**Background**

A distributor supplies kits to pilots who build their own drones for long-range flying and filming. It needs a bare frame for a four-rotor drone with 13-inch propellers. The pilots add motors, boards, camera, wiring and battery. They fly far from a workshop and break things, so repair matters as much as weight. It is a middle-priced product.

**Goals**

- Motor axes 570 mm apart on the diagonal, with at least 50 mm between the 330 mm propeller discs.
- Each motor pulls 45 N and weighs 250 g with its propeller. At full thrust a motor seat rises no more than 8 mm, and no arm rings below 20 Hz.
- Take-off mass is 6 kg, including a 20 N battery strapped on top.
- A 100 N knock on a motor or on the nose leaves no permanent bend.
- A damaged arm can be changed in the field with one hex key, with the boards left in place.

**Constraints**

- 2,000 frames a year.
- Frame mass at most 650 g.
- Without propellers and battery, it fits a case space of 510 x 490 x 70 mm.
- Motors: four M4 screws on a 30 mm circle.
- Boards: 30.5 mm (M3) and 20 mm (M2) hole squares, at two places, with 30 mm of height.
- Camera: 19 mm wide, M2 side screws, tilt set by hand.
- At the tail: a satellite receiver of 22 x 20 x 6 mm facing the sky, an SMA antenna socket, and a T aerial with a 6 mm hub.
- Use is outdoors, on damp grass and grit.
- The maker is a small routing shop for sheet and plate. It can't cut carbon-fibre laminate, and its printers take only stiff plastics.

# The design

**What the brief asks of the structure**

Full thrust is the main load case: 45 N up at each motor, about 235 mm from where an arm can be held. That is 10.6 N·m at each root. Four motors give 180 N against a 60 N craft, so the battery can also press with three times its weight. The 100 N knock is 2.2 times the thrust case.

**1. Nearly square, with two pairs of arms**

The motors stand 410 mm apart across and 396 mm along, which gives the 570 mm diagonal. The discs clear each other by 396 − 330 = 66 mm. A wide stance would open the camera's view. At 460 mm across, though, only 337 mm is left along, and the discs are 7 mm apart.

One plate with arms in one piece would save the root joints, but one broken arm would scrap the frame. I use four separate arms. They don't meet in the middle. Their roots butt on the centre line as a front and a rear pair, from 26 to 50 mm off the middle. The space between the pairs is free for the board screws.

**2. Arms of hollowed aluminium**

Carbon laminate is ruled out. The shop's phenolic laminate is light, but a solid 18 x 8 mm arm of it would rise 45 × 232³ / (3 × 8,000 × 768) ≈ 30 mm. Round tubes would be stiff, but each needs a separate motor mount and root clamp.

Aluminium 7075-T6 has the stiffness, but solid it is too heavy: the 205 mm shank alone would weigh 83 g. So the arm is 8 mm plate, hollowed from below, at about 71 g:

- A 1 mm skin stays on top. The side walls grow from 1.3 mm near the motor to 5.4 mm at the root, as the moment grows.
- Five diagonal ribs, 1.2 mm thick, stiffen the thin end against twist.
- The motor sits on a 2.5 mm floor.

The second moment grows from about 400 to 540 mm⁴ over the inner half. Taken as 500, the arm rises 45 × 232³ / (3 × 71,000 × 500) ≈ 5.3 mm. At the root end of the channel the stress is 10.1 N·m / 126 mm³ ≈ 80 MPa, against a yield near 500 MPa.

The price is that the arms come in two hands, so a pilot carries two kinds of spare.

**3. The root sandwich**

Each root lies between the main plate above and a clamp plate below, both 3 mm phenolic. Their mid-planes are 11 mm apart, so the thrust moment becomes a couple of about 960 N.

- Two screws pass through each root, and a fifth is shared by the two heels of a pair. At 0.8 N·m each pulls about 0.8 / (0.2 × 0.003) = 1,330 N. With 2.5 screws and a friction of 0.3, a root face holds 1,000 N. That is little margin. Beyond it the screws bear in their holes. A 100 N knock asks for 2.2 × 960 ≈ 2,100 N, so the root slips and the arm stays tilted. Before release, close-fitting dowels between arm and plates must carry what friction can't; their size has to be worked out, and changing an arm may then mean taking the clamp plate off. The model doesn't have them yet.
- Bare cap heads, 5.5 mm wide, would press on the clamp plate with 85 MPa. Washers of 7 mm keep this to 44 MPa. Under a press nut's flange the main plate sees more, 1,330 / 19.3 ≈ 69 MPa.
- Across the middle, two arms load each plate with 2 × 45 × 188 / 11 ≈ 1,540 N. The clamp plate's weakest section is 159 mm², so it sees about 10 MPa on average.

All ten root screws enter from below. Six run into press nuts in the main plate and four into standoffs, so nobody has to reach a nut under the boards.

**4. Braces that close a ring**

A sideways push on a motor has a lever of about 235 mm, but an arm's own two root screws are only 14.8 mm apart, and the shared one sits in a half hole. Alone, the two would see the push sixteen times over. Four 3 mm phenolic braces therefore join the arms 98 mm inboard of the motors. They are slender and bow under compression; for either direction of push, one of the two braces on an arm is in tension and does the work.

**5. Decks, boards and battery**

Eight M3 x 35 standoffs carry a 2 mm top plate. The 35 mm gap takes the 30 mm of boards. The plate is solid between the middle standoffs. Over that span of 98 mm, 20 N bends it 0.8 mm, and about 2.3 mm at three times the weight. The stack screws end 8 mm below it. Two rubber strips, 3 mm thick, hold the battery 1.35 mm above the screw heads.

Motor leads run along the arms and enter by the open sides. The battery lead comes down through the top plate's rear window.

**6. Nose and tail**

Two upright cheeks, 19.3 mm apart, hold the camera. Tabs locate them in both decks, so they need no screws. Three slanting slots in each let the camera be moved and tilted. Lips of 2.5 mm phenolic double the main plate across the front and rear standoffs.

The tail mount holds the receiver, socket and aerial. Its catches have to bend and its sleeves have to stretch over the standoffs. Stiff printed plastic would break there, so it is moulded in TPU. It stays 24 mm outside the propeller discs in plan.

**7. Feet**

Foam pads 15 mm thick sit under the arms. The lowest screw head is 8.5 mm above the floor, 1 mm more than a pad squashed to half its height. But the arms bend too: under the craft's weight alone the middle sinks by 15 × 190³ / (3 × 71,000 × 500) ≈ 1 mm. In a hard landing steel can touch before the pads are half squashed, so their height and firmness have to be worked out; the case leaves 4 mm for taller ones. With 12 mm pads the head would be only 5.5 mm up, and steel would touch even sooner.

**How the pieces are made**

- **Plates, braces, cheeks, lips:** routed from phenolic sheet. Inner corners are rounded for the cutter, and tabs and their slots have relieved corners.
- **Arms:** hollowed and routed in one set-up from below, then tumbled and anodised against damp. Hollow corners have a 2.5 mm radius.
- **Tail mount:** injection moulded. Windows under the catches let steel through, so none of the catches is an undercut, and one side pin forms both aerial eyes.
- **Landing pads:** die-cut from self-adhesive foam.
- **Bought:** screws, washers, nuts, press nuts, standoffs, battery strips. All the frame's screws are M3: cap screws with a 2.5 mm key at the roots and braces, button heads with a 2 mm key elsewhere. The sixteen M4 x 6 motor screws are bought too; they are packed loose, and the model and its parts list leave them out.

**Assembly**

1. Press ten nuts into the main plate; fit the four stack screws and their nuts.
2. Lay on the arms and the clamp plate; drive six M3 x 16 and four M3 x 20 screws, each with a washer, and turn on the middle standoffs.
3. Fit the lips with the other four standoffs.
4. Stand the cheeks in their slots, slide the tail mount down the rear standoffs, and close the top plate with eight screws.
5. Press the nuts into the braces and bolt them on with sixteen screws.
6. Stick on the battery strips and landing pads.

To change an arm, take out two root screws and four brace screws, slacken the rest of the clamp plate's screws, and draw the arm out sideways. M3 button heads would take a 2 mm key, and moving the motor would then need a second one. So the root and brace screws are M3 cap screws, and the kit includes sixteen M4 x 6 button heads for the motors: one 2.5 mm key turns them all. Through the 2.5 mm floor the M4 screws reach 3.5 mm into the motor.

**Check against the brief**

| Target | Verdict |
|---|---|
| 570 mm diagonal, 50 mm between discs | Met: 570 and 66 mm |
| Rise at most 8 mm | To be tested: 5.3 mm for the arm, about 6.6 mm estimated with the plates' give |
| At least 20 Hz | To be tested: √(6,800 / 0.27) / 2π ≈ 25 Hz |
| 20 N battery | Met: at three times the weight, 2.3 mm of sag leaves 32.7 mm for the 30 mm of boards, at 60 × 98 / (8 × 40) ≈ 18 MPa against about 100 MPa |
| 6 kg take-off mass | Open: pads to be resized as in section 7, then tested in hard landings |
| 100 N knock on a motor | Up or down: arm met, at about 180 of 500 MPa. Sideways: to be tested. Root missed: it slips until its own two screws bear, at (2,100 − 1,000) / (2 × 3 × 3) ≈ 61 MPa in the clamp plate, and stays tilted |
| 100 N knock on the nose | To be tested |
| Arm change | Met: six out (up to fourteen once the dowels are in), one key, boards stay. If the motor moves to the new arm, the same key takes out its four M4 screws from the kit; its leads must be freed too |
| 650 g | Met: about 596 g, or 613 g with the kit's motor screws |
| 510 x 490 x 70 mm | Met: 460 x 442 x 66 mm |
| Motor, board and camera fits | Met: 4.5 mm holes on a 30 mm circle; 30.5 and 20 mm squares at two places, 35 mm high; 19.3 mm between cheeks with 2.2 mm slots |
| Tail fittings | Sizes met: pocket 22.5 mm wide for 22, socket hole 6.5 mm for a 6.35 mm thread, 5.6 mm eyes to grip the 6 mm hub; snap and grip to be tested |
| Damp and grit | To be tested, above all the laminate's cut edges |
| 2,000 a year | Not shown: routing hours for 8,000 arms to be worked out, and a moulder found for the tail mount |
| Middle price | Not costed; due before release, arms and mould first |

The mass is made up of arms 284 g, plates 130 g, braces 53 g, fasteners and standoffs 75 g, cheeks and lips 12 g, tail mount and pads 42 g. My own goal in the specification was 518 g, and the frame misses it by 78 g. That stays open: the arms, nearly half the mass, must get lighter first, as far as their measured rise allows.

Two more weak spots remain. The phenolic pieces will break sooner in a crash than carbon would; crash tests must show which need thickening. The landing pads stick only to the walls and ribs of the hollowed arms, roughly a third of their face; unless a peel test in the wet shows enough hold, the arms need a closed patch there.

design.py (build123d, millimetres) builds the pieces and their assembly, and ends with product, the parts list, where each made piece names the folder of its shop programs. Its other words: bodies: what moves as one, the first standing still; joins: how the copies of a body hold; order: each copy with the way it comes from, and how far; part_of: the larger machine; carries: the load of its use; yearly: how many are made in a year; spec: the ratings, loads, sizes and flows of such a product.

FILE: design.py
"""13-inch quadcopter frame, 570 mm: the bare kit, put together. The nose points to -y."""

import math

from build123d import *


# ---- Sheets
LAMINATE = "phenolic laminate"
ARM_ALLOY = "aluminium 7075-T6"
ARM_T = 8
PLATE_T = 3  # main plate, clamp plate and braces
TOP_T = 2
CHEEK_T = 2.5
LIP_T = 2.5
FOOT_T = 15  # firm EVA foam of the landing pads

# ---- Fasteners: ISO 7380 button heads, ISO 4762 cap heads, ISO 7089 washers, ISO 4032 nuts and press nuts, all M3
M3, M3_PITCH, M3_HOLE, M2_HOLE = 3, 0.5, 3.2, 2.2
HEAD_D, HEAD_H, HEAD_RIM, HEAD_TOP_D, KEY_AF, KEY_DEPTH = 5.7, 1.65, 0.25, 2.6, 2, 1.1
NUT_AF, NUT_H = 5.5, 2.4
CAP_D, CAP_H, CAP_KEY_AF, CAP_KEY_DEPTH = 5.5, 3, 2.5, 1.3  # root and brace screws share their key with the motors' M4 button heads
WASHER_D, WASHER_T = 7, 0.5  # washers spread the root screws' load on the clamp plate
PRESS_NUT_D, PRESS_NUT_H, PRESS_SHANK_H, PRESS_HOLE = 6.5, 1, 2, 4.2  # flanged nut for laminates, 4.4 or more from an edge
PRESS_SHANK_D = PRESS_HOLE + 0.08  # its knurl cuts into the hole; drawn plain and just tight
FASTENER_FINISH = "black zinc flake"
TOP_SCREW, STACK_SCREW = 8, 30
LIP_SCREW, BRACE_SCREW, ROOT_SCREW, POST_SCREW = 12, 12, 16, 20  # lengths

# ---- Standoffs: the catalogue's M3 x 35 with a waist and knurled ends
POST_H, POST_END_D, POST_END_L, POST_WAIST_D, POST_CONE = 35, 6.2, 7.5, 5, 1
KNURL_TEETH, KNURL_ROWS, KNURL_DEPTH, KNURL_LAND = 14, 6, 0.2, 0.6
POST_THREAD = 10  # from each end

# ---- Levels: the landing pads hold all screws and nuts off the floor, even when squashed to half their height
ARM_Z = FOOT_T
BRACE_Z = ARM_Z - PLATE_T  # the clamp plate lies in this plane too
MAIN_Z = ARM_Z + ARM_T
DECK_Z = MAIN_Z + PLATE_T
TOP_Z = DECK_Z + POST_H
LIP_Z = MAIN_Z - LIP_T

# ---- Plan: right-hand places, mirrored to the left
DIAGONAL, TRACK = 570, 410
MOTOR = (TRACK / 2, math.sqrt(DIAGONAL ** 2 - TRACK ** 2) / 2)
FRONT_POST, MID_POST, REAR_POST = (31.5, -111), (27, 49), (19.5, 120)
ROOT_BOLT = (34, 36)
HEEL_BOLT = (0, 44)  # where two roots meet
STACK, MINI_STACK = 30.5, 20  # the standard squares of flight boards, M3 and M2
REAR_BAY_Y = 80.5
EAR_X = 29  # four free press nuts beside the rear bay take the builder's fittings from below

# ---- Arm: x runs outward from the motor axis. Corners are (x, y, radius).
ARM_W, ARM_ANGLE = 18, 41.5
MOTOR_CIRCLE, MOTOR_HOLE, MOTOR_BORE = 30, 4.5, 13  # 4 x M4 seat of 42 and 43 mm outrunners; the holes take a 21 mm square too
MOTOR_PAD = [(33.5, 0, 5.5), (23, 10.5, 30), (9, 18, 6), (-1, 14, 1.8), (-4.5, 17.6, 6), (-13.5, 17.6, 10), (-21, ARM_W / 2, 4)]
GUARD_WINDOW = ((14.5, 0), 3.5, (20, 0), 2)  # centre and radius of each end
LUG_AT, LUG_W, LUG_FOOT, LUG_CREST, LUG_R = -98, 33, 29, 15, 4
LUG_PITCH, LUG_SPAN = 9, 25
# The root swells round its two screws: corners as (ahead of the screw, y)
ROOT_AT_POST, ROOT_AT_BOLT, ROOT_R = [(6, ARM_W / 2), (1, 12), (-4, 12)], [(2, -12.5), (7, -ARM_W / 2)], 3
HEEL_FRONT, HEEL_BACK, HEEL_W, HEEL_R, HEEL_PLAY = 26, 50, 29, 1, 0.15  # the butt of two roots on the centre line
# The hollows under the arm: a dish under the motor, a channel whose walls grow with the moment, and a pocket in the heel
ARM_SKIN, RIB_T, HOLLOW_R = 1, 1.2, 2.5
DISH_FLOOR, DISH_L = 2.5, 46.5  # the tip of the guard stays solid
CHANNEL_FROM, CHANNEL_TO, CHANNEL_WALLS = -22, -228, (1.3, 5.4)
RIB_PITCH, RIBS = 14, 5  # diagonals keep the thin end from twisting, and carry the landing pad
HEEL_POCKET = [(1.8, 27.8), (27.5, 27.8), (29, 37), (21, 44.5), (5.5, 47), (5.5, 41), (1.8, 38)]  # in the frame's plan

# ---- Braces: inner edge from the middle of the frame, start of the flare, rim outside the screws, window from and to, web inside it
BRACE_W, BRACE_FLARE_R = 11, 60
BRACE_LAP, BRACE_TIP_R = 6, 3  # the end that lies under the arm
SIDE_BRACE = dict(inner=126, flare=70, rim=4.5, window=(89.5, 112.5), web=6)
END_BRACE = dict(inner=134.5, flare=67, rim=5.5, window=(90.5, 112), web=5)
BRACE_WINDOW_R, BRACE_WINDOW_TIP_R = 2.9, 1.3

# ---- Camera cheeks: x is the frame's y, and y the height above the main plate
CAMERA_W, CAMERA_PLAY = 19, 0.3  # micro camera with M2 side screws
CHEEK_X = (CAMERA_W + CAMERA_PLAY + CHEEK_T) / 2
CHEEK_PLAY = 0.2
CHEEK_H = POST_H - CHEEK_PLAY
CHEEK = [(-89, 0, 0), (-89, 11.5, 5), (-118, 14, 3.5), (-101, CHEEK_H - 2.5, 2), (-101, CHEEK_H, 0), (-124.5, CHEEK_H, 0.9), (-124.5, CHEEK_H + TOP_T, 0),
         (-127.5, CHEEK_H + TOP_T, 1.5), (-139, 19.5, 7), (-127.5, 0, 0)]
TAB_L, TAB_R, TAB_PLAY, FOOT_TAB_H = 8, 0.5, 0.3, 2.7
RELIEF_R = 0.9  # room for the cutter in the corners of tabs and slots
TOP_TAB_Y = -109
FOOT_TABS_Y = (-96, -119)
TILT_SLOT_AT, TILT_SLOT_L, TILT_SLOT_PITCH, TILT_SLOT_ANGLE = (-125.5, 19), 8.5, 6.3, 26

# ---- Main plate, right half from nose to tail
MAIN = [(0, -128.5, 12), (9, -126.5, 12), (20, -128, 20), (33.5, -128, 11), (37, -106, 4), (31, -99, 3), (31, -56, 5), (39, -36, 5), (35, -23, 5),
        (35, 23, 5), (39, 36, 5), (33, 53, 5), (34, 68, 4), (26.5, 74.5, 3), (26.5, 87.5, 3), (35.6, 95.8, 4), (26.5, 103.5, 3), (25.5, 126, 3),
        (14, 126, 3), (12.5, 118.5, 3)]
MAIN_NOSE_WINDOW = [(0, -102, 1.5), (6.5, -96.5, 1.5), (6.5, -84.5, 1.5), (0, -79, 1.5)]
MAIN_TAIL_WINDOW = [(0, 96, 2), (8.5, 101, 2), (7, 113, 2)]
MAIN_SLOTS, MAIN_SLOT_W, MAIN_SLOT_POINT = ((-13.5, 13.5), (65, 89.5)), 6.8, 3.5
MAIN_PORTS = ((-62, 10), (-32, 13))  # y and diameter: a hole for leads, and a lightening hole over the front heels
TIE_HOLE = (6, -72)

# ---- Clamp plate, one quarter
CLAMP = [(31.5, 12.5, 3), (34.5, 17, 3), (34.5, 24, 5), (39, 36, 5), (31, 55, 4), (20, 55, 4), (11, 50, 12)]
STACK_ACCESS, MINI_ACCESS = 6.5, 4.2  # the board screws' heads pass through

# ---- Lips under nose and tail, right halves
FRONT_LIP = [(0, -127, 12), (9, -125, 12), (29, -125, 9), (36.5, -111, 6), (32, -103.5, 4), (0, -112, 4)]
FRONT_LIP_WINDOW = [(2.5, -122, 1.5), (16, -121, 1.5), (23, -109.5, 1.5), (2.5, -115, 1.5)]
REAR_LIP = [(12, 113, 3), (17, 111.5, 3), (24.5, 114.5, 4), (24.5, 125.5, 3), (14.5, 125.5, 3), (12.5, 118.5, 3)]

# ---- Top plate, right half from nose to tail
NOSE_Y, NOSE_NOTCH_R, NOSE_TIP_R = -123, 11, 1
TOP = [(10.5, NOSE_Y, 0), (32.5, NOSE_Y, 8), (36.8, -105.5, 5), (30.3, -99, 3), (30.3, -56.5, 3), (32.5, -52.5, 4), (32.5, -46.5, 4), (30.3, -42.5, 3),
       (30.3, 42.5, 3), (32.3, 46.5, 4), (32.3, 55, 5), (26.8, 70, 8), (24.8, 125, 5), (14, 125, 4.5), (13, 114.5, 2.5), (0, 112.5, 35)]
TOP_NOSE_WINDOW = [(0, -102.7, 1.5), (4.8, -97, 2), (4.8, -68, 2), (0, -64, 3)]
TOP_TAIL_WINDOW = [(0, 55.3, 1.5), (9, 64, 3), (6.8, 86.5, 3), (0, 92, 3)]
AERIAL_Y, AERIAL_D, AERIAL_SLOTS, AERIAL_SLOT_L = 104.5, 10, 17, 4.5

# ---- Battery pad: two strips side by side, thick enough to keep the pack off the top screws' heads
PAD_W, PAD_L, PAD_T, PAD_R, PAD_SEAM = 30, 85, 3, 1.5, 0.3
STUD_W, STUD_H, STUD_PITCH = 1.3, 0.3, 2.6  # staggered rows of diamond studs

# ---- Landing pads, stuck under the arms
FOOT_AT, FOOT_L, FOOT_W, FOOT_R = -42, 38, ARM_W, 4

# ---- Tail mount: x across, y from the rear standoffs, z from the main plate
DRAFT, BORE_DRAFT, SHUT_OFF = 1.5, 0.5, 3  # degrees on the walls, in the sleeves, and where steel shuts on steel
MOUNT_H, MOUNT_W, MOUNT_L = POST_H - 0.2, 47, 21
SLEEVE_D, SLEEVE_NECK = 10.2, POST_END_D - 0.4  # the bore stretches over both knurls of its standoff
WALL_T, CROSS_T, WALL_FLAT, SHOULDER_H, MOUNT_CHAMFER, GUSSET = 4.5, 3, 7, 24, 2, 2
LEAD_WAY_W, LEAD_WAY_TO = 9, 39.5  # for the coax and the receiver's lead
TRAY_SLOPE, TRAY_L, TRAY_W, TRAY_H, TRAY_END_WALL, TRAY_FLOOR = 18, 45.5, 29, 9.5, 3.2, 1.5
BUMPER_W, BUMPER_L, BUMPER_RAMP, BUMPER_CHAMFER, TRAY_CHAMFER = 32, 9, 3, 2, 0.9
WELL_FROM, WELL_TO, WELL_DEPTH, WELL_FLOOR = 3.5, 15, 2.5, 2
SMA_AT, SMA_D, SMA_RING_D, SMA_PANEL, SMA_BODY_D = 9, 6.5, 13.5, 3, 10.5  # seat of an SMA bulkhead socket
# The pocket takes a BN-220 satellite receiver. Its front edge is slid in under the two side catches, and its rear edge snaps past the end catch.
RECEIVER_W, RECEIVER_L, RECEIVER_H, RECEIVER_SQUEEZE = 22, 20, 6, 0.3
POCKET_FROM, POCKET_W, POCKET_DEPTH = 18, RECEIVER_W + 0.5, TRAY_H - TRAY_FLOOR
RECEIVER_END = POCKET_FROM + (RECEIVER_H - RECEIVER_SQUEEZE) * math.tan(math.radians(TRAY_SLOPE + SHUT_OFF)) + RECEIVER_L
RAIL_X, RAIL_W, RAIL_FROM, RAIL_SLOPE = 8, 2.4, 27.5, 15  # two rails press it up against the catches
STOP_W, STOP_H, STOP_FROM = 3.6, 4.5, RECEIVER_END - 0.8  # and end in ramps that push it forward
CATCH_T, CATCH_RAMP, CATCH_BAR = 1.6, 28, 3  # the end catch stands on a bar of that depth, which bows outward
SIDE_CATCH_X, SIDE_CATCH_TO, END_CATCH_X, END_CATCH_TIP = 6.5, 23.8, 5.5, RECEIVER_END - 1
SIDE_CATCH = [(13.4, 15.5), (13.4, SIDE_CATCH_TO), (10.5, SIDE_CATCH_TO), (SIDE_CATCH_X, 21.5), (SIDE_CATCH_X, 15.5)]
END_CATCH = [(3, END_CATCH_TIP), (END_CATCH_X, TRAY_L - 1.1)]
AERIAL_HUB_D = 6  # two eyes clip onto the hub of a T aerial
EYE_OUT, EYE_L, EYE_H, EYE_CHAMFER = 14.2, 15, 17, 1.5
EYE_AT, EYE_D, EYE_THROAT, EYE_FLARE = (30, 5), AERIAL_HUB_D - 0.4, AERIAL_HUB_D / 2, 27  # the slit flares to lead the hub in
TRAY_SEAM = Plane(origin=(0, MOUNT_L, SHOULDER_H)).rotated((-TRAY_SLOPE, 0, 0))
TRAY_RIM = TRAY_SEAM.offset(TRAY_CHAMFER)


# ---- Sketches and places that several pieces share

def outline(corners, plane=Plane.XY):
    """A face through corners (x, y) or (x, y, radius)."""
    with BuildSketch(plane) as sketch:
        Polygon(*[c[:2] for c in corners], align=None)
        for x, y, *radius in corners:
            if radius and radius[0]:
                fillet(sketch.vertices().sort_by_distance((x, y, 0))[0], radius[0])
    return sketch.sketch


def both_halves(half):
    """The corners of a right half, closed by their mirror image."""
    return half + [(-x, *rest) for x, *rest in reversed(half) if x]


def teardrop(big, big_r, small, small_r):
    """A window between two round ends."""
    a, b = Vector(big), Vector(small)
    way = (b - a).normalized()
    turn = math.degrees(math.acos((big_r - small_r) / (b - a).length))
    left, right = way.rotate(Axis.Z, turn), way.rotate(Axis.Z, -turn)
    with BuildSketch() as sketch:
        with BuildLine():
            ThreePointArc(a + left * big_r, a - way * big_r, a + right * big_r)
            Line(a + right * big_r, b + right * small_r)
            ThreePointArc(b + right * small_r, b + way * small_r, b + left * small_r)
            Line(b + left * small_r, a + left * big_r)
        make_face()
    return sketch.sketch


def tab_slots(stations):
    """Slots for the cheeks' tabs, with the corners relieved to the sides."""
    wide, long = CHEEK_T + TAB_PLAY, TAB_L + TAB_PLAY
    with BuildSketch() as sketch:
        with Locations(*[p for y in stations for p in pair((CHEEK_X, y))]):
            Rectangle(wide, long)
            with GridLocations(0, long - 2 * RELIEF_R, 1, 2):
                SlotCenterToCenter(wide, 2 * RELIEF_R)
    return sketch.sketch


def pair(point):
    x, y = point
    return [(x, y), (-x, y)]


def four(point):
    x, y = point
    return pair((x, y)) + pair((x, -y))


def square(side, y=0):
    return [(dx, y + dy) for dx, dy in four((side / 2, side / 2))]


def on_arm(x, y):
    """A place of the frame's plan, as the rear right arm has it."""
    v = (Vector(x, y) - Vector(MOTOR)).rotate(Axis.Z, -ARM_ANGLE)
    return v.X, v.Y


def in_plan(x, y):
    """A place on the rear right arm, in the frame's plan."""
    v = Vector(x, y).rotate(Axis.Z, ARM_ANGLE) + Vector(MOTOR)
    return v.X, v.Y


def lug_holes(side):
    """The two screws of a lug: side 1 takes an end brace, side -1 a side brace."""
    return [(LUG_AT + way * LUG_PITCH / 2, side * LUG_SPAN / 2) for way in (-1, 1)]


HEEL_BOLTS = [HEEL_BOLT, (0, -HEEL_BOLT[1])]
ROOT_NUTS = four(ROOT_BOLT) + HEEL_BOLTS
EAR_NUTS = pair((EAR_X, REAR_BAY_Y - STACK / 2)) + pair((EAR_X, REAR_BAY_Y + STACK / 2))
END_POSTS = pair(FRONT_POST) + pair(REAR_POST)
POSTS = four(MID_POST) + END_POSTS


# ---- Routed pieces

def cutter_room(face):
    """What a round cutter clears of a face."""
    with BuildSketch() as room:
        add(face)
        offset(amount=-HOLLOW_R)
        offset(amount=HOLLOW_R)
    return room.sketch


def motor_dish():
    """The two halves of the dish: a rim, collars round the bore and the window, and a rib on the axis stay."""
    big, big_r, small, small_r = GUARD_WINDOW
    flank = MOTOR_PAD + [(CHANNEL_FROM - HOLLOW_R, ARM_W / 2, 0)]
    with BuildSketch() as half:
        add(outline(flank + [(x, -y, r) for x, y, r in reversed(flank) if y]))
        offset(amount=-RIB_T)
        with Locations((CHANNEL_FROM + RIB_T / 2, RIB_T / 2)):
            Rectangle(DISH_L, ARM_W, align=(Align.MIN, Align.MIN), mode=Mode.INTERSECT)
        Circle(MOTOR_BORE / 2 + RIB_T, mode=Mode.SUBTRACT)
        add(teardrop(big, big_r + RIB_T, small, small_r + RIB_T), mode=Mode.SUBTRACT)
    room = cutter_room(half.sketch)
    return [room, mirror(room, Plane.XZ)]


def channel_bays():
    """The bays between the diagonal ribs, and the long one that runs on to the root."""
    thin, thick = CHANNEL_WALLS
    node = lambda x, side: (x, side * (ARM_W / 2 + RIB_T / 2 - thin - (thick - thin) * (x - CHANNEL_FROM) / (CHANNEL_TO - CHANNEL_FROM)))
    last = (-1) ** RIBS
    zigzag = [node(CHANNEL_FROM, -1), *[node(CHANNEL_FROM - k * RIB_PITCH, (-1) ** k) for k in range(RIBS + 1)]]
    bays = []
    for corners in [*zip(zigzag, zigzag[1:], zigzag[2:]), [*zigzag[-2:], node(CHANNEL_TO, last), node(CHANNEL_TO, -last)]]:
        with BuildSketch() as bay:
            add(outline(corners))
            offset(amount=-RIB_T / 2)
        bays.append(cutter_room(bay.sketch))
    return bays


def make_arm():
    """The rear right and front left arm."""
    edge = ARM_W / 2
    lug = [(LUG_AT + LUG_FOOT / 2, edge, LUG_R), (LUG_AT + LUG_CREST / 2, LUG_W / 2, LUG_R),
           (LUG_AT - LUG_CREST / 2, LUG_W / 2, LUG_R), (LUG_AT - LUG_FOOT / 2, edge, LUG_R)]
    flank = MOTOR_PAD + lug
    post, bolt = on_arm(*MID_POST), on_arm(*ROOT_BOLT)
    heel = [*[(post[0] + ahead, y, ROOT_R) for ahead, y in ROOT_AT_POST],
            (*on_arm(HEEL_PLAY, HEEL_BACK), HEEL_R), (*on_arm(HEEL_PLAY, HEEL_FRONT), HEEL_R), (*on_arm(HEEL_W, HEEL_FRONT), ROOT_R),
            *[(bolt[0] + ahead, y, ROOT_R) for ahead, y in ROOT_AT_BOLT]]
    dish, pockets = motor_dish(), [*channel_bays(), outline([(*on_arm(x, y), HOLLOW_R) for x, y in HEEL_POCKET])]
    with BuildPart() as arm:
        extrude(outline(flank + heel + [(x, -y, r) for x, y, r in reversed(flank) if y]), ARM_T, dir=(0, 0, 1))
        extrude(teardrop(*GUARD_WINDOW), ARM_T, dir=(0, 0, 1), mode=Mode.SUBTRACT)
        Hole(MOTOR_BORE / 2)
        with PolarLocations(MOTOR_CIRCLE / 2, 4, 45):
            Hole(MOTOR_HOLE / 2)
        with Locations(*lug_holes(1), *lug_holes(-1), post, bolt, on_arm(*HEEL_BOLT)):
            Hole(M3_HOLE / 2)
        for hollow in dish:
            extrude(hollow, ARM_T - DISH_FLOOR, dir=(0, 0, 1), mode=Mode.SUBTRACT)
        for hollow in pockets:
            extrude(hollow, ARM_T - ARM_SKIN, dir=(0, 0, 1), mode=Mode.SUBTRACT)
    return arm.part


def make_mirror_arm():
    """The rear left and front right arm."""
    right = make_arm()
    with BuildPart() as arm:
        add(right)
        mirror(about=Plane.XZ, mode=Mode.REPLACE)
    return arm.part


def along_brace(point, side):
    """A place on the rear right arm as (along, outward) of the brace on that side."""
    x, y = in_plan(*point)
    return (x, y) if side > 0 else (y, x)


def brace_holes(side):
    return [p for hole in lug_holes(side) for p in pair(along_brace(hole, side))]


def brace(side, inner, flare, rim, window, web):
    """A strip along x, its y counted from the middle of the frame. The ends are cut parallel to the arms."""
    (x0, y0), (x1, y1) = [along_brace((x, y - side * BRACE_LAP), side) for x, y in lug_holes(side)]
    on_end = lambda y: x0 + (y - y0) * (x1 - x0) / (y1 - y0)
    bolt_x, bolt_y = along_brace(lug_holes(side)[1], side)
    outer = bolt_y + rim
    half = [(on_end(inner), inner, BRACE_TIP_R), (on_end(outer), outer, BRACE_TIP_R), (bolt_x, outer, BRACE_TIP_R), (flare, inner + BRACE_W, BRACE_FLARE_R)]
    with BuildPart() as strip:
        extrude(outline(both_halves(half)), PLATE_T, dir=(0, 0, 1))
        for way in (1, -1):
            big = (way * (window[1] - BRACE_WINDOW_R), inner + web + BRACE_WINDOW_R)
            small = (way * (window[0] + BRACE_WINDOW_TIP_R), inner + web + BRACE_WINDOW_TIP_R)
            extrude(teardrop(big, BRACE_WINDOW_R, small, BRACE_WINDOW_TIP_R), PLATE_T, dir=(0, 0, 1), mode=Mode.SUBTRACT)
        with Locations(*brace_holes(side)):
            Hole(PRESS_HOLE / 2)
    return strip.part


def make_side_brace():
    return brace(-1, **SIDE_BRACE)


def make_end_brace():
    return brace(1, **END_BRACE)


def make_main_plate():
    half = MAIN_SLOT_W / 2
    slots = [[(0, a, 1.5), (half, a + MAIN_SLOT_POINT, 2), (half, b - MAIN_SLOT_POINT, 2), (0, b, 1.5)] for a, b in MAIN_SLOTS]
    with BuildPart() as plate:
        extrude(outline(both_halves(MAIN)), PLATE_T, dir=(0, 0, 1))
        for window in (MAIN_NOSE_WINDOW, MAIN_TAIL_WINDOW, *slots):
            extrude(outline(both_halves(window)), PLATE_T, dir=(0, 0, 1), mode=Mode.SUBTRACT)
        extrude(tab_slots(FOOT_TABS_Y), PLATE_T, mode=Mode.SUBTRACT)
        for y, d in MAIN_PORTS:
            with Locations((0, y)):
                Hole(d / 2)
        with Locations(*POSTS, *square(STACK), *square(STACK, REAR_BAY_Y)):
            Hole(M3_HOLE / 2)
        with Locations(*square(MINI_STACK), *square(MINI_STACK, REAR_BAY_Y), *pair(TIE_HOLE)):
            Hole(M2_HOLE / 2)
        with Locations(*ROOT_NUTS, *EAR_NUTS):
            Hole(PRESS_HOLE / 2)
    return plate.part


def make_clamp_plate():
    with BuildPart() as plate:
        extrude(outline(both_halves([(x, -y, r) for x, y, r in reversed(CLAMP)] + CLAMP)), PLATE_T, dir=(0, 0, 1))
        with Locations(*ROOT_NUTS, *four(MID_POST)):
            Hole(M3_HOLE / 2)
        with Locations(*square(STACK)):
            Hole(STACK_ACCESS / 2)
        with Locations(*square(MINI_STACK)):
            Hole(MINI_ACCESS / 2)
    return plate.part


def make_top_plate():
    with BuildPart() as plate:
        extrude(outline(both_halves(TOP)), TOP_T, dir=(0, 0, 1))
        with Locations((0, NOSE_Y)):
            Hole(NOSE_NOTCH_R)
        fillet(plate.edges().filter_by(Axis.Z).sort_by_distance((0, NOSE_Y, 0))[:2], NOSE_TIP_R)
        for window in (TOP_NOSE_WINDOW, TOP_TAIL_WINDOW):
            extrude(outline(both_halves(window)), TOP_T, dir=(0, 0, 1), mode=Mode.SUBTRACT)
        extrude(tab_slots([TOP_TAB_Y]), TOP_T, mode=Mode.SUBTRACT)
        with Locations((0, AERIAL_Y)):
            Hole(AERIAL_D / 2)
        with BuildSketch():
            with Locations(*pair((AERIAL_SLOTS / 2, AERIAL_Y))):
                SlotOverall(AERIAL_SLOT_L, M2_HOLE, rotation=90)
        extrude(amount=TOP_T, mode=Mode.SUBTRACT)
        with Locations(*POSTS):
            Hole(M3_HOLE / 2)
    return plate.part


def make_camera_cheek():
    tabs = [(y, 0, -FOOT_TAB_H) for y in FOOT_TABS_Y] + [(TOP_TAB_Y, CHEEK_H, TOP_T)]
    with BuildPart() as cheek:
        extrude(outline(CHEEK), CHEEK_T, dir=(0, 0, 1))
        for at, root, height in tabs:
            left, right = at - TAB_L / 2, at + TAB_L / 2
            extrude(outline([(left, root), (right, root), (right, root + height, TAB_R), (left, root + height, TAB_R)]), CHEEK_T, dir=(0, 0, 1))
        # Reliefs at the tabs' roots let the shoulders seat
        with Locations(*[(at + way * (TAB_L / 2 + RELIEF_R), root) for at, root, _ in tabs for way in (-1, 1)]):
            Hole(RELIEF_R)
        with BuildSketch():
            with Locations(Location(TILT_SLOT_AT, -TILT_SLOT_ANGLE)), GridLocations(0, TILT_SLOT_PITCH, 1, 3):
                SlotOverall(TILT_SLOT_L, M2_HOLE)
        extrude(amount=CHEEK_T, mode=Mode.SUBTRACT)
    return cheek.part


def make_front_lip():
    with BuildPart() as lip:
        extrude(outline(both_halves(FRONT_LIP)), LIP_T, dir=(0, 0, 1))
        for way in (1, -1):
            extrude(outline([(way * x, y, r) for x, y, r in FRONT_LIP_WINDOW]), LIP_T, dir=(0, 0, 1), mode=Mode.SUBTRACT)
        with Locations(*pair(FRONT_POST)):
            Hole(M3_HOLE / 2)
    return lip.part


def make_rear_lip():
    with BuildPart() as lip:
        extrude(outline(both_halves(REAR_LIP)), LIP_T, dir=(0, 0, 1))
        with Locations(*pair(REAR_POST)):
            Hole(M3_HOLE / 2)
    return lip.part


# ---- Moulded and die-cut pieces

def from_below(left, right, front, rear, level, depth, draft):
    """A room that widens downward from that level. Its ceiling lies that deep under the tray's rim."""
    with BuildPart() as room:
        with BuildSketch(Plane.XY.offset(level)):
            with Locations((left, front)):
                Rectangle(right - left, rear - front, align=(Align.MIN, Align.MIN))
        extrude(amount=-level - 1, taper=-draft)
        split(bisect_by=TRAY_RIM.offset(-depth), keep=Keep.BOTTOM)
    return room.part


def catch_windows():
    """Windows through the floor under the three catches, so that none is an undercut"""
    places = (POCKET_FROM - 0.2, SIDE_CATCH_TO, END_CATCH_TIP, TRAY_L - TRAY_END_WALL, 2 * TRAY_L)
    side, side_end, tip, root, beyond = [TRAY_RIM.from_local_coords((0, y, 0)) for y in places]
    wall = POCKET_W / 2
    return [*[from_below(left, right, side.Y, side_end.Y, side.Z + 1, 0, SHUT_OFF) for left, right in ((SIDE_CATCH_X, wall), (-wall, -SIDE_CATCH_X))],
            *[from_below(-END_CATCH_X, END_CATCH_X, tip.Y, rear.Y, tip.Z + 1, depth, SHUT_OFF) for rear, depth in ((root, 0), (beyond, CATCH_BAR))]]


def sma_bore():
    with BuildPart() as bore:
        with BuildSketch(TRAY_RIM):
            with Locations((0, SMA_AT)):
                Circle(SMA_D / 2)
        extrude(amount=-SMA_PANEL)
    return bore.part


def tray_hollows():
    """What is open toward the tray's rim: the well round the antenna's ring, and the receiver's pocket with its rails."""
    from_start = (Align.CENTER, Align.MIN)
    pocket_front = Plane(origin=TRAY_RIM.from_local_coords((0, POCKET_FROM, 0)), z_dir=(0, 1, 0)).rotated((SHUT_OFF, 0, 0))
    rail_h = POCKET_DEPTH - RECEIVER_H + RECEIVER_SQUEEZE
    with BuildPart() as hollows:
        with BuildSketch(TRAY_RIM):
            with Locations((0, POCKET_FROM)):
                Rectangle(POCKET_W, TRAY_L - TRAY_END_WALL - POCKET_FROM, align=from_start)
        extrude(amount=-POCKET_DEPTH, taper=DRAFT)
        for width, start, height in ((RAIL_W, RAIL_FROM, rail_h), (STOP_W, STOP_FROM, STOP_H)):
            with BuildSketch(TRAY_RIM.offset(-POCKET_DEPTH)):
                with Locations(*pair((RAIL_X, start))):
                    Rectangle(width, TRAY_L - start, align=from_start)
            extrude(amount=height, taper=RAIL_SLOPE, mode=Mode.SUBTRACT)
        # The pocket's front wall and the well's walls follow the mould's draw instead of the tray's slope
        split(bisect_by=pocket_front, keep=Keep.TOP)
        with BuildSketch(TRAY_RIM):
            with Locations((0, WELL_FROM)):
                Rectangle(POCKET_W, WELL_TO - WELL_FROM, align=from_start)
            with Locations((0, SMA_AT)):
                Circle(SMA_RING_D / 2, mode=Mode.SUBTRACT)
        extrude(amount=WELL_DEPTH / TRAY_RIM.z_dir.Z, dir=(0, 0, -1))
    return hollows.part


def make_tail_mount():
    outer, inner, cross = MOUNT_W / 2, MOUNT_W / 2 - WALL_T, MOUNT_L - CROSS_T
    tray, bumper = TRAY_W / 2, BUMPER_W / 2
    shoulder, halves = Plane.XY.offset(SHOULDER_H), (MOUNT_H - SHOULDER_H, -SHOULDER_H)
    throat = EYE_AT[1] - math.sqrt(EYE_D ** 2 - EYE_THROAT ** 2) / 2
    mouth = EYE_THROAT + 2 * throat * math.tan(math.radians(EYE_FLARE))
    with BuildPart() as mount:
        # Side walls, cross wall and sleeves, drafted both ways from the seam at the shoulder
        walls = [(inner - GUSSET, cross), (inner, cross - GUSSET), (inner, 0), (outer, 0), (outer, MOUNT_L - MOUNT_CHAMFER), (outer - MOUNT_CHAMFER, MOUNT_L)]
        for height in halves:
            extrude(outline(both_halves(walls), shoulder), height, dir=(0, 0, 1), taper=DRAFT)
            with BuildSketch(shoulder):
                with Locations(*pair((REAR_POST[0], 0))):
                    Circle(SLEEVE_D / 2)
            extrude(amount=height, taper=DRAFT)
        slope = [(WALL_FLAT, MOUNT_H), (MOUNT_L, SHOULDER_H), (MOUNT_L, MOUNT_H)]
        extrude(outline(slope, Plane.YZ), outer, both=True, mode=Mode.SUBTRACT)
        # Tray with its bumper
        plan = [(tray, 0), (tray, TRAY_L - BUMPER_L - BUMPER_RAMP), (bumper, TRAY_L - BUMPER_L), (bumper, TRAY_L - BUMPER_CHAMFER), (bumper - BUMPER_CHAMFER, TRAY_L)]
        with BuildPart() as block:
            extrude(outline(both_halves(plan), TRAY_SEAM), TRAY_CHAMFER - TRAY_H, dir=TRAY_SEAM.z_dir, taper=DRAFT)
            chamfer(block.faces().sort_by(Axis(TRAY_SEAM.origin, TRAY_SEAM.z_dir))[0].edges(), TRAY_CHAMFER)
            extrude(outline(both_halves(plan), TRAY_SEAM), TRAY_CHAMFER, dir=TRAY_SEAM.z_dir, taper=45)
        # Two eyes under the tray, each with a flared slit
        with BuildPart() as eyes:
            with BuildSketch(Plane.XY.offset(EYE_H)):
                with Locations((0, MOUNT_L + EYE_L)):
                    Rectangle(2 * EYE_OUT, EYE_L + CROSS_T / 2, align=(Align.CENTER, Align.MAX))
            extrude(amount=-EYE_H, taper=DRAFT)
            chamfer(eyes.edges().group_by(Axis.Z)[0].group_by(Axis.Y)[-1], EYE_CHAMFER)
            with BuildSketch(Plane.YZ):
                with Locations(EYE_AT):
                    Circle(EYE_D / 2)
                with Locations((EYE_AT[0], 0)):
                    Trapezoid(mouth, throat + EYE_THROAT / 4, 90 - EYE_FLARE, align=(Align.CENTER, Align.MIN))
            extrude(amount=tray, both=True, mode=Mode.SUBTRACT)
        add([tray_hollows(), sma_bore(), *catch_windows()], mode=Mode.SUBTRACT)
        for catch in (SIDE_CATCH, [(-x, y) for x, y in reversed(SIDE_CATCH)], both_halves(END_CATCH)):
            extrude(outline(catch, TRAY_RIM), CATCH_T, dir=TRAY_RIM.z_dir, taper=CATCH_RAMP)
        # The tray is hollow under the well; the socket's body sits in a recess, and the leads run through notches in both cross walls
        for half, front, rear in ((POCKET_W / 2, MOUNT_L, MOUNT_L + EYE_L), (LEAD_WAY_W / 2, 0, LEAD_WAY_TO)):
            add(from_below(-half, half, front, rear, SHOULDER_H, WELL_DEPTH + WELL_FLOOR, DRAFT), mode=Mode.SUBTRACT)
        with BuildSketch(TRAY_RIM.offset(-SMA_PANEL)):
            with Locations((0, SMA_AT)):
                Circle(SMA_BODY_D / 2)
        extrude(amount=WELL_DEPTH, dir=(0, 0, -1), mode=Mode.SUBTRACT)
        for height in halves:
            with BuildSketch(shoulder):
                with Locations(*pair((REAR_POST[0], 0))):
                    Circle(SLEEVE_NECK / 2)
            extrude(amount=height, taper=-BORE_DRAFT, mode=Mode.SUBTRACT)
    return mount.part


def make_landing_pad():
    with BuildPart() as pad:
        with BuildSketch():
            RectangleRounded(FOOT_L, FOOT_W, FOOT_R)
        extrude(amount=FOOT_T)
    return pad.part


# ---- Bought pieces

def make_battery_pad():
    with BuildPart() as pad:
        with BuildSketch():
            RectangleRounded(PAD_W, PAD_L, PAD_R)
        extrude(amount=PAD_T - STUD_H)
        across, along = int(PAD_W / STUD_PITCH), int(PAD_L / STUD_PITCH)
        rows = [place for less in (0, 1) for place in GridLocations(STUD_PITCH, STUD_PITCH, across - less, along - less).local_locations]
        with Locations((0, 0, PAD_T - STUD_H / 2)), Locations(rows):
            Box(STUD_W, STUD_W, STUD_H, rotation=(0, 0, 45))
    return pad.part


def make_standoff():
    """Both ends carry a diamond knurl and an M3 thread."""
    end, root, waist = POST_END_D / 2, POST_END_D / 2 - KNURL_DEPTH, POST_WAIST_D / 2
    half = [(0, 0), (end, 0), (end, KNURL_LAND), (root - KNURL_DEPTH, KNURL_LAND), (root - KNURL_DEPTH, POST_END_L), (end, POST_END_L), (waist, POST_END_L + POST_CONE)]
    with BuildPart() as post:
        revolve(outline(half + [(r, POST_H - z) for r, z in reversed(half)], Plane.XZ), Axis.Z)
        for start in (KNURL_LAND, POST_H - POST_END_L):
            for row in range(KNURL_ROWS + 1):
                star = [Vector(end if (k + row) % 2 else root, 0).rotate(Axis.Z, 180 * k / KNURL_TEETH) for k in range(2 * KNURL_TEETH)]
                with BuildSketch(Plane.XY.offset(start + row * (POST_END_L - KNURL_LAND) / KNURL_ROWS)):
                    Polygon(*star, align=None)
            loft(ruled=True)
        with Locations((0, 0, POST_THREAD / 2), (0, 0, POST_H - POST_THREAD / 2)):
            Cylinder(M3 / 2, POST_THREAD, mode=Mode.SUBTRACT)
    return post.part


def make_screw(length):
    r, tip = M3 / 2, 0.35
    with BuildPart() as screw:
        with BuildSketch(Plane.XZ):
            with BuildLine():
                Polyline((HEAD_TOP_D / 2, HEAD_H), (0, HEAD_H), (0, -length), (r - tip, -length), (r, tip - length), (r, 0), (HEAD_D / 2, 0), (HEAD_D / 2, HEAD_RIM))
                RadiusArc((HEAD_D / 2, HEAD_RIM), (HEAD_TOP_D / 2, HEAD_H), -M3)
            make_face()
        revolve(axis=Axis.Z)
        with BuildSketch(Plane.XY.offset(HEAD_H)):
            RegularPolygon(KEY_AF / 2, 6, major_radius=False)
        extrude(amount=-KEY_DEPTH, mode=Mode.SUBTRACT)
    return screw.part


def make_cap_screw(length):
    r, head, tip = M3 / 2, CAP_D / 2, 0.35
    with BuildPart() as screw:
        turned = [(0, -length), (r - tip, -length), (r, tip - length), (r, 0), (head, 0), (head, CAP_H), (0, CAP_H)]
        revolve(outline(turned, Plane.XZ), Axis.Z)
        with BuildSketch(Plane.XY.offset(CAP_H)):
            RegularPolygon(CAP_KEY_AF / 2, 6, major_radius=False)
        extrude(amount=-CAP_KEY_DEPTH, mode=Mode.SUBTRACT)
    return screw.part


def make_washer():
    with BuildPart() as washer:
        Cylinder(WASHER_D / 2, WASHER_T, align=(Align.CENTER, Align.CENTER, Align.MIN))
        Hole(M3_HOLE / 2)
    return washer.part


def make_stack_nut():
    flat, corner, bevel = NUT_AF / 2, NUT_AF / 2 + 0.6, 0.35
    with BuildPart() as nut:
        with BuildSketch():
            RegularPolygon(flat, 6, major_radius=False)
        extrude(amount=NUT_H)
        turned = [(M3 / 2, 0), (flat, 0), (corner, bevel), (corner, NUT_H - bevel), (flat, NUT_H), (M3 / 2, NUT_H)]
        revolve(outline(turned, Plane.XZ), Axis.Z, mode=Mode.INTERSECT)
    return nut.part


def make_press_nut():
    with BuildPart() as nut:
        Cylinder(PRESS_NUT_D / 2, PRESS_NUT_H, align=(Align.CENTER, Align.CENTER, Align.MIN))
        Cylinder(PRESS_SHANK_D / 2, PRESS_SHANK_H, align=(Align.CENTER, Align.CENTER, Align.MAX))
        Hole(M3 / 2)
    return nut.part


# ---- Assembly

def upright(points, z):
    return [Location((x, y, z)) for x, y in points]


def inverted(points, z):
    return [Location((x, y, z), (180, 0, 0)) for x, y in points]

HALF_TURN = Rotation(0, 0, 180)
REAR_RIGHT = Location((*MOTOR, ARM_Z), (0, 0, ARM_ANGLE))
REAR_LEFT = Location((-MOTOR[0], MOTOR[1], ARM_Z), (0, 0, 180 - ARM_ANGLE))
ARMS, MIRROR_ARMS = [REAR_RIGHT, HALF_TURN * REAR_RIGHT], [REAR_LEFT, HALF_TURN * REAR_LEFT]
END_BRACES = [Location((0, 0, BRACE_Z), (0, 0, turn)) for turn in (0, 180)]
SIDE_BRACES = [Location((0, 0, BRACE_Z), (0, 0, turn)) for turn in (-90, 90)]
BRACE_BOLTS = [tuple((place * Location(hole)).position)[:2] for side, places in ((1, END_BRACES), (-1, SIDE_BRACES)) for place in places for hole in brace_holes(side)]
FEET = [place * Location((FOOT_AT, 0, -FOOT_T)) for place in ARMS + MIRROR_ARMS]
CHEEKS = [Plane(origin=(x - CHEEK_T / 2, 0, DECK_Z), x_dir=(0, 1, 0), z_dir=(1, 0, 0)).location for x in (CHEEK_X, -CHEEK_X)]

if __name__ == "__main__":
    arm, mirror_arm, end_brace, side_brace = make_arm(), make_mirror_arm(), make_end_brace(), make_side_brace()
    cheek, pad, foot = make_camera_cheek(), make_battery_pad(), make_landing_pad()
    standoff, press_nut, stack_nut, washer = make_standoff(), make_press_nut(), make_stack_nut(), make_washer()
    screw = {length: make_screw(length) for length in (TOP_SCREW, LIP_SCREW, STACK_SCREW)}
    cap_screw = {length: make_cap_screw(length) for length in (BRACE_SCREW, ROOT_SCREW, POST_SCREW)}
    assembly = Compound(children=[
        Location((0, 0, MAIN_Z)) * make_main_plate(),  # Main plate-1
        Location((0, 0, BRACE_Z)) * make_clamp_plate(),  # Clamp plate-1
        Location((0, 0, TOP_Z)) * make_top_plate(),  # Top plate-1
        *[place * arm for place in ARMS],  # Arm
        *[place * mirror_arm for place in MIRROR_ARMS],  # Mirror arm
        *[place * end_brace for place in END_BRACES],  # End brace
        *[place * side_brace for place in SIDE_BRACES],  # Side brace
        *[place * cheek for place in CHEEKS],  # Camera cheek
        Location((0, 0, LIP_Z)) * make_front_lip(),  # Front lip-1
        Location((0, 0, LIP_Z)) * make_rear_lip(),  # Rear lip-1
        *[place * standoff for place in upright(POSTS, DECK_Z)],  # Standoff
        Location((0, REAR_POST[1], DECK_Z)) * make_tail_mount(),  # Tail mount-1
        *[place * pad for place in upright(pair(((PAD_W + PAD_SEAM) / 2, 0)), TOP_Z + TOP_T)],  # Battery pad
        *[place * foot for place in FEET],  # Landing pad
        *[place * press_nut for place in upright(ROOT_NUTS + EAR_NUTS, DECK_Z) + inverted(BRACE_BOLTS, BRACE_Z)],  # Press nut
        *[place * screw[STACK_SCREW] for place in inverted(square(STACK), MAIN_Z)],  # Stack screw
        *[place * stack_nut for place in upright(square(STACK), DECK_Z)],  # Stack nut
        *[place * washer for place in upright(ROOT_NUTS + four(MID_POST), BRACE_Z - WASHER_T)],  # Washer
        *[place * cap_screw[ROOT_SCREW] for place in inverted(ROOT_NUTS, BRACE_Z - WASHER_T)],  # Root screw
        *[place * cap_screw[POST_SCREW] for place in inverted(four(MID_POST), BRACE_Z - WASHER_T)],  # Standoff screw
        *[place * screw[LIP_SCREW] for place in inverted(END_POSTS, LIP_Z)],  # Lip screw
        *[place * cap_screw[BRACE_SCREW] for place in upright(BRACE_BOLTS, MAIN_Z)],  # Brace screw
        *[place * screw[TOP_SCREW] for place in upright(POSTS, TOP_Z + TOP_T)],  # Top screw
    ])


def copies(name, last, first=1):
    return [f"{name}-{n}" for n in range(first, last + 1)]


def routed(folder):
    return {"folder": folder, "material": LAMINATE, "finish": "#333436 plastic"}


def anodised(folder):
    return {"folder": folder, "material": ARM_ALLOY, "finish": "#333436 anodised"}


def thread(male, start, end):
    return {"male": male, "d": M3, "pitch": M3_PITCH, "from": [0, 0, start], "to": [0, 0, end]}


def cap_head(length):
    return {"bought": f"ISO4762 M3x{length}", "material": "bolt steel 23MnB4", "finish": FASTENER_FINISH, "threads": [thread(True, 0, -length)]}


def button_head(length):
    return {"bought": f"ISO7380 M3x{length}", "material": "bolt steel 23MnB4", "finish": FASTENER_FINISH}


# The frame is sold bare: motors, boards, camera, wiring and battery are the builder's, so it has no joints, drives or cables.
THRUST_N, BATTERY_N = 45, 20  # estimates: a 4312 motor at full throttle on a 13-inch propeller, and an eight-cell battery
UP, DOWN = [0, 0, 1], [0, 0, -1]
ALL_ARMS = copies("Arm", 2) + copies("Mirror arm", 2)
PLATE_NUTS = len(ROOT_NUTS + EAR_NUTS)
BRACE_NUTS = {name: copies("Press nut", PLATE_NUTS + 4 * k + 4, PLATE_NUTS + 4 * k + 1) for k, name in enumerate(copies("End brace", 2) + copies("Side brace", 2))}

product = {
    "name": "13-inch quadcopter frame, 570 mm",
    "yearly": 2000,
    "part_of": "13-inch quadcopter",
    "pieces": {
        "Main plate": routed("main_plate"),
        "Clamp plate": routed("clamp_plate"),
        "Top plate": routed("top_plate"),
        "Arm": anodised("arm"),
        "Mirror arm": anodised("mirror_arm"),
        "End brace": routed("end_brace"),
        "Side brace": routed("side_brace"),
        "Camera cheek": routed("camera_cheek"),
        "Front lip": routed("front_lip"),
        "Rear lip": routed("rear_lip"),
        "Tail mount": {"folder": "tail_mount", "material": "TPU", "finish": "#141416 plastic"},
        "Landing pad": {"folder": "landing_pad", "material": "foam", "finish": "#1c1c1e foam"},
        "Battery pad": {"bought": f"self-adhesive anti-slip battery strip {PAD_L} x {PAD_W} x {PAD_T}", "material": "rubber", "finish": "black rubber"},
        "Standoff": {"bought": f"knurled round standoff M3 x {POST_H}, female ends", "material": "aluminium 6061-T6", "finish": "black anodised",
                     "threads": [thread(False, 0, POST_THREAD), thread(False, POST_H, POST_H - POST_THREAD)]},
        "Press nut": {"bought": f"press nut M3 for laminates, knurled shank, flange {PRESS_NUT_D}", "material": "cold-heading steel C10C", "finish": FASTENER_FINISH,
                      "threads": [thread(False, PRESS_NUT_H, -PRESS_SHANK_H)]},
        "Stack nut": {"bought": "ISO4032 M3", "material": "cold-heading steel C10C", "finish": FASTENER_FINISH},
        "Stack screw": button_head(STACK_SCREW),
        "Washer": {"bought": "ISO7089 M3", "material": "cold-heading steel C10C", "finish": FASTENER_FINISH},
        "Root screw": cap_head(ROOT_SCREW),
        "Standoff screw": cap_head(POST_SCREW),
        "Lip screw": button_head(LIP_SCREW),
        "Brace screw": cap_head(BRACE_SCREW),
        "Top screw": button_head(TOP_SCREW),
    },
    "bodies": {"frame": ["Main plate-1"]},
    "joins": [
        *[[nut, "Main plate-1", "press"] for nut in copies("Press nut", PLATE_NUTS)],
        *[[nut, name, "press"] for name, nuts in BRACE_NUTS.items() for nut in nuts],
        *[[pad, "Top plate-1", "glue"] for pad in copies("Battery pad", 2)],
        *[[pad, arm, "glue"] for pad, arm in zip(copies("Landing pad", 4), ALL_ARMS)],
    ],
    # Every screw goes in with medium thread lock: the ten through the roots at 0.8 N m, all others at 0.4 N m.
    "order": [
        {"put": ["Main plate-1"]},
        {"put": copies("Press nut", PLATE_NUTS), "from": UP, "travel": 10},
        {"put": copies("Stack screw", 4), "from": DOWN, "travel": 35},
        {"put": copies("Stack nut", 4), "from": UP, "travel": 35},
        {"put": copies("Arm", 2), "from": DOWN, "travel": 15},
        {"put": copies("Mirror arm", 2), "from": DOWN, "travel": 15},
        {"put": ["Clamp plate-1"], "from": DOWN, "travel": 10},
        {"put": copies("Washer", 10), "from": DOWN, "travel": 10},
        {"put": copies("Root screw", 6), "from": DOWN, "travel": 25},
        {"put": copies("Standoff screw", 4), "from": DOWN, "travel": 25},
        {"put": copies("Standoff", 4), "from": UP, "travel": 35},
        {"put": ["Front lip-1", "Rear lip-1"], "from": DOWN, "travel": 20},
        {"put": copies("Lip screw", 4), "from": DOWN, "travel": 25},
        {"put": copies("Standoff", 8, 5), "from": UP, "travel": 40},
        {"put": copies("Camera cheek", 2), "from": UP, "travel": 45},
        {"put": ["Tail mount-1"], "from": UP, "travel": 45},
        {"put": ["Top plate-1"], "from": UP, "travel": 10},
        {"put": copies("Top screw", 8), "from": UP, "travel": 15},
        *[step for name, nuts in BRACE_NUTS.items() for step in (
            {"group": name, "steps": [{"put": [name]}, {"put": nuts, "from": DOWN, "travel": 10}]},
            {"put": ["@" + name], "from": DOWN, "travel": 15})],
        {"put": copies("Brace screw", 16), "from": UP, "travel": 20},
        *[{"put": [pad], "from": UP, "travel": 10} for pad in copies("Battery pad", 2)],
        {"put": copies("Landing pad", 4), "from": DOWN, "travel": 10},
    ],
    "carries": [{"on": copies("Battery pad", 2), "newtons": BATTERY_N}],
    "spec": {
        "grams": 518,
        "size": [460, 442, 66],
        "mates": [["Arm-1", f"PCD {MOTOR_CIRCLE}"], ["Mirror arm-1", f"PCD {MOTOR_CIRCLE}"], ["Main plate-1", f"holes {STACK}"], ["Main plate-1", f"holes {MINI_STACK}"]],
        "loads": [{"on": name, "newtons": THRUST_N, "way": UP, "at": [place.position.X, place.position.Y, MAIN_Z]} for name, place in zip(ALL_ARMS, ARMS + MIRROR_ARMS)],
    },
}
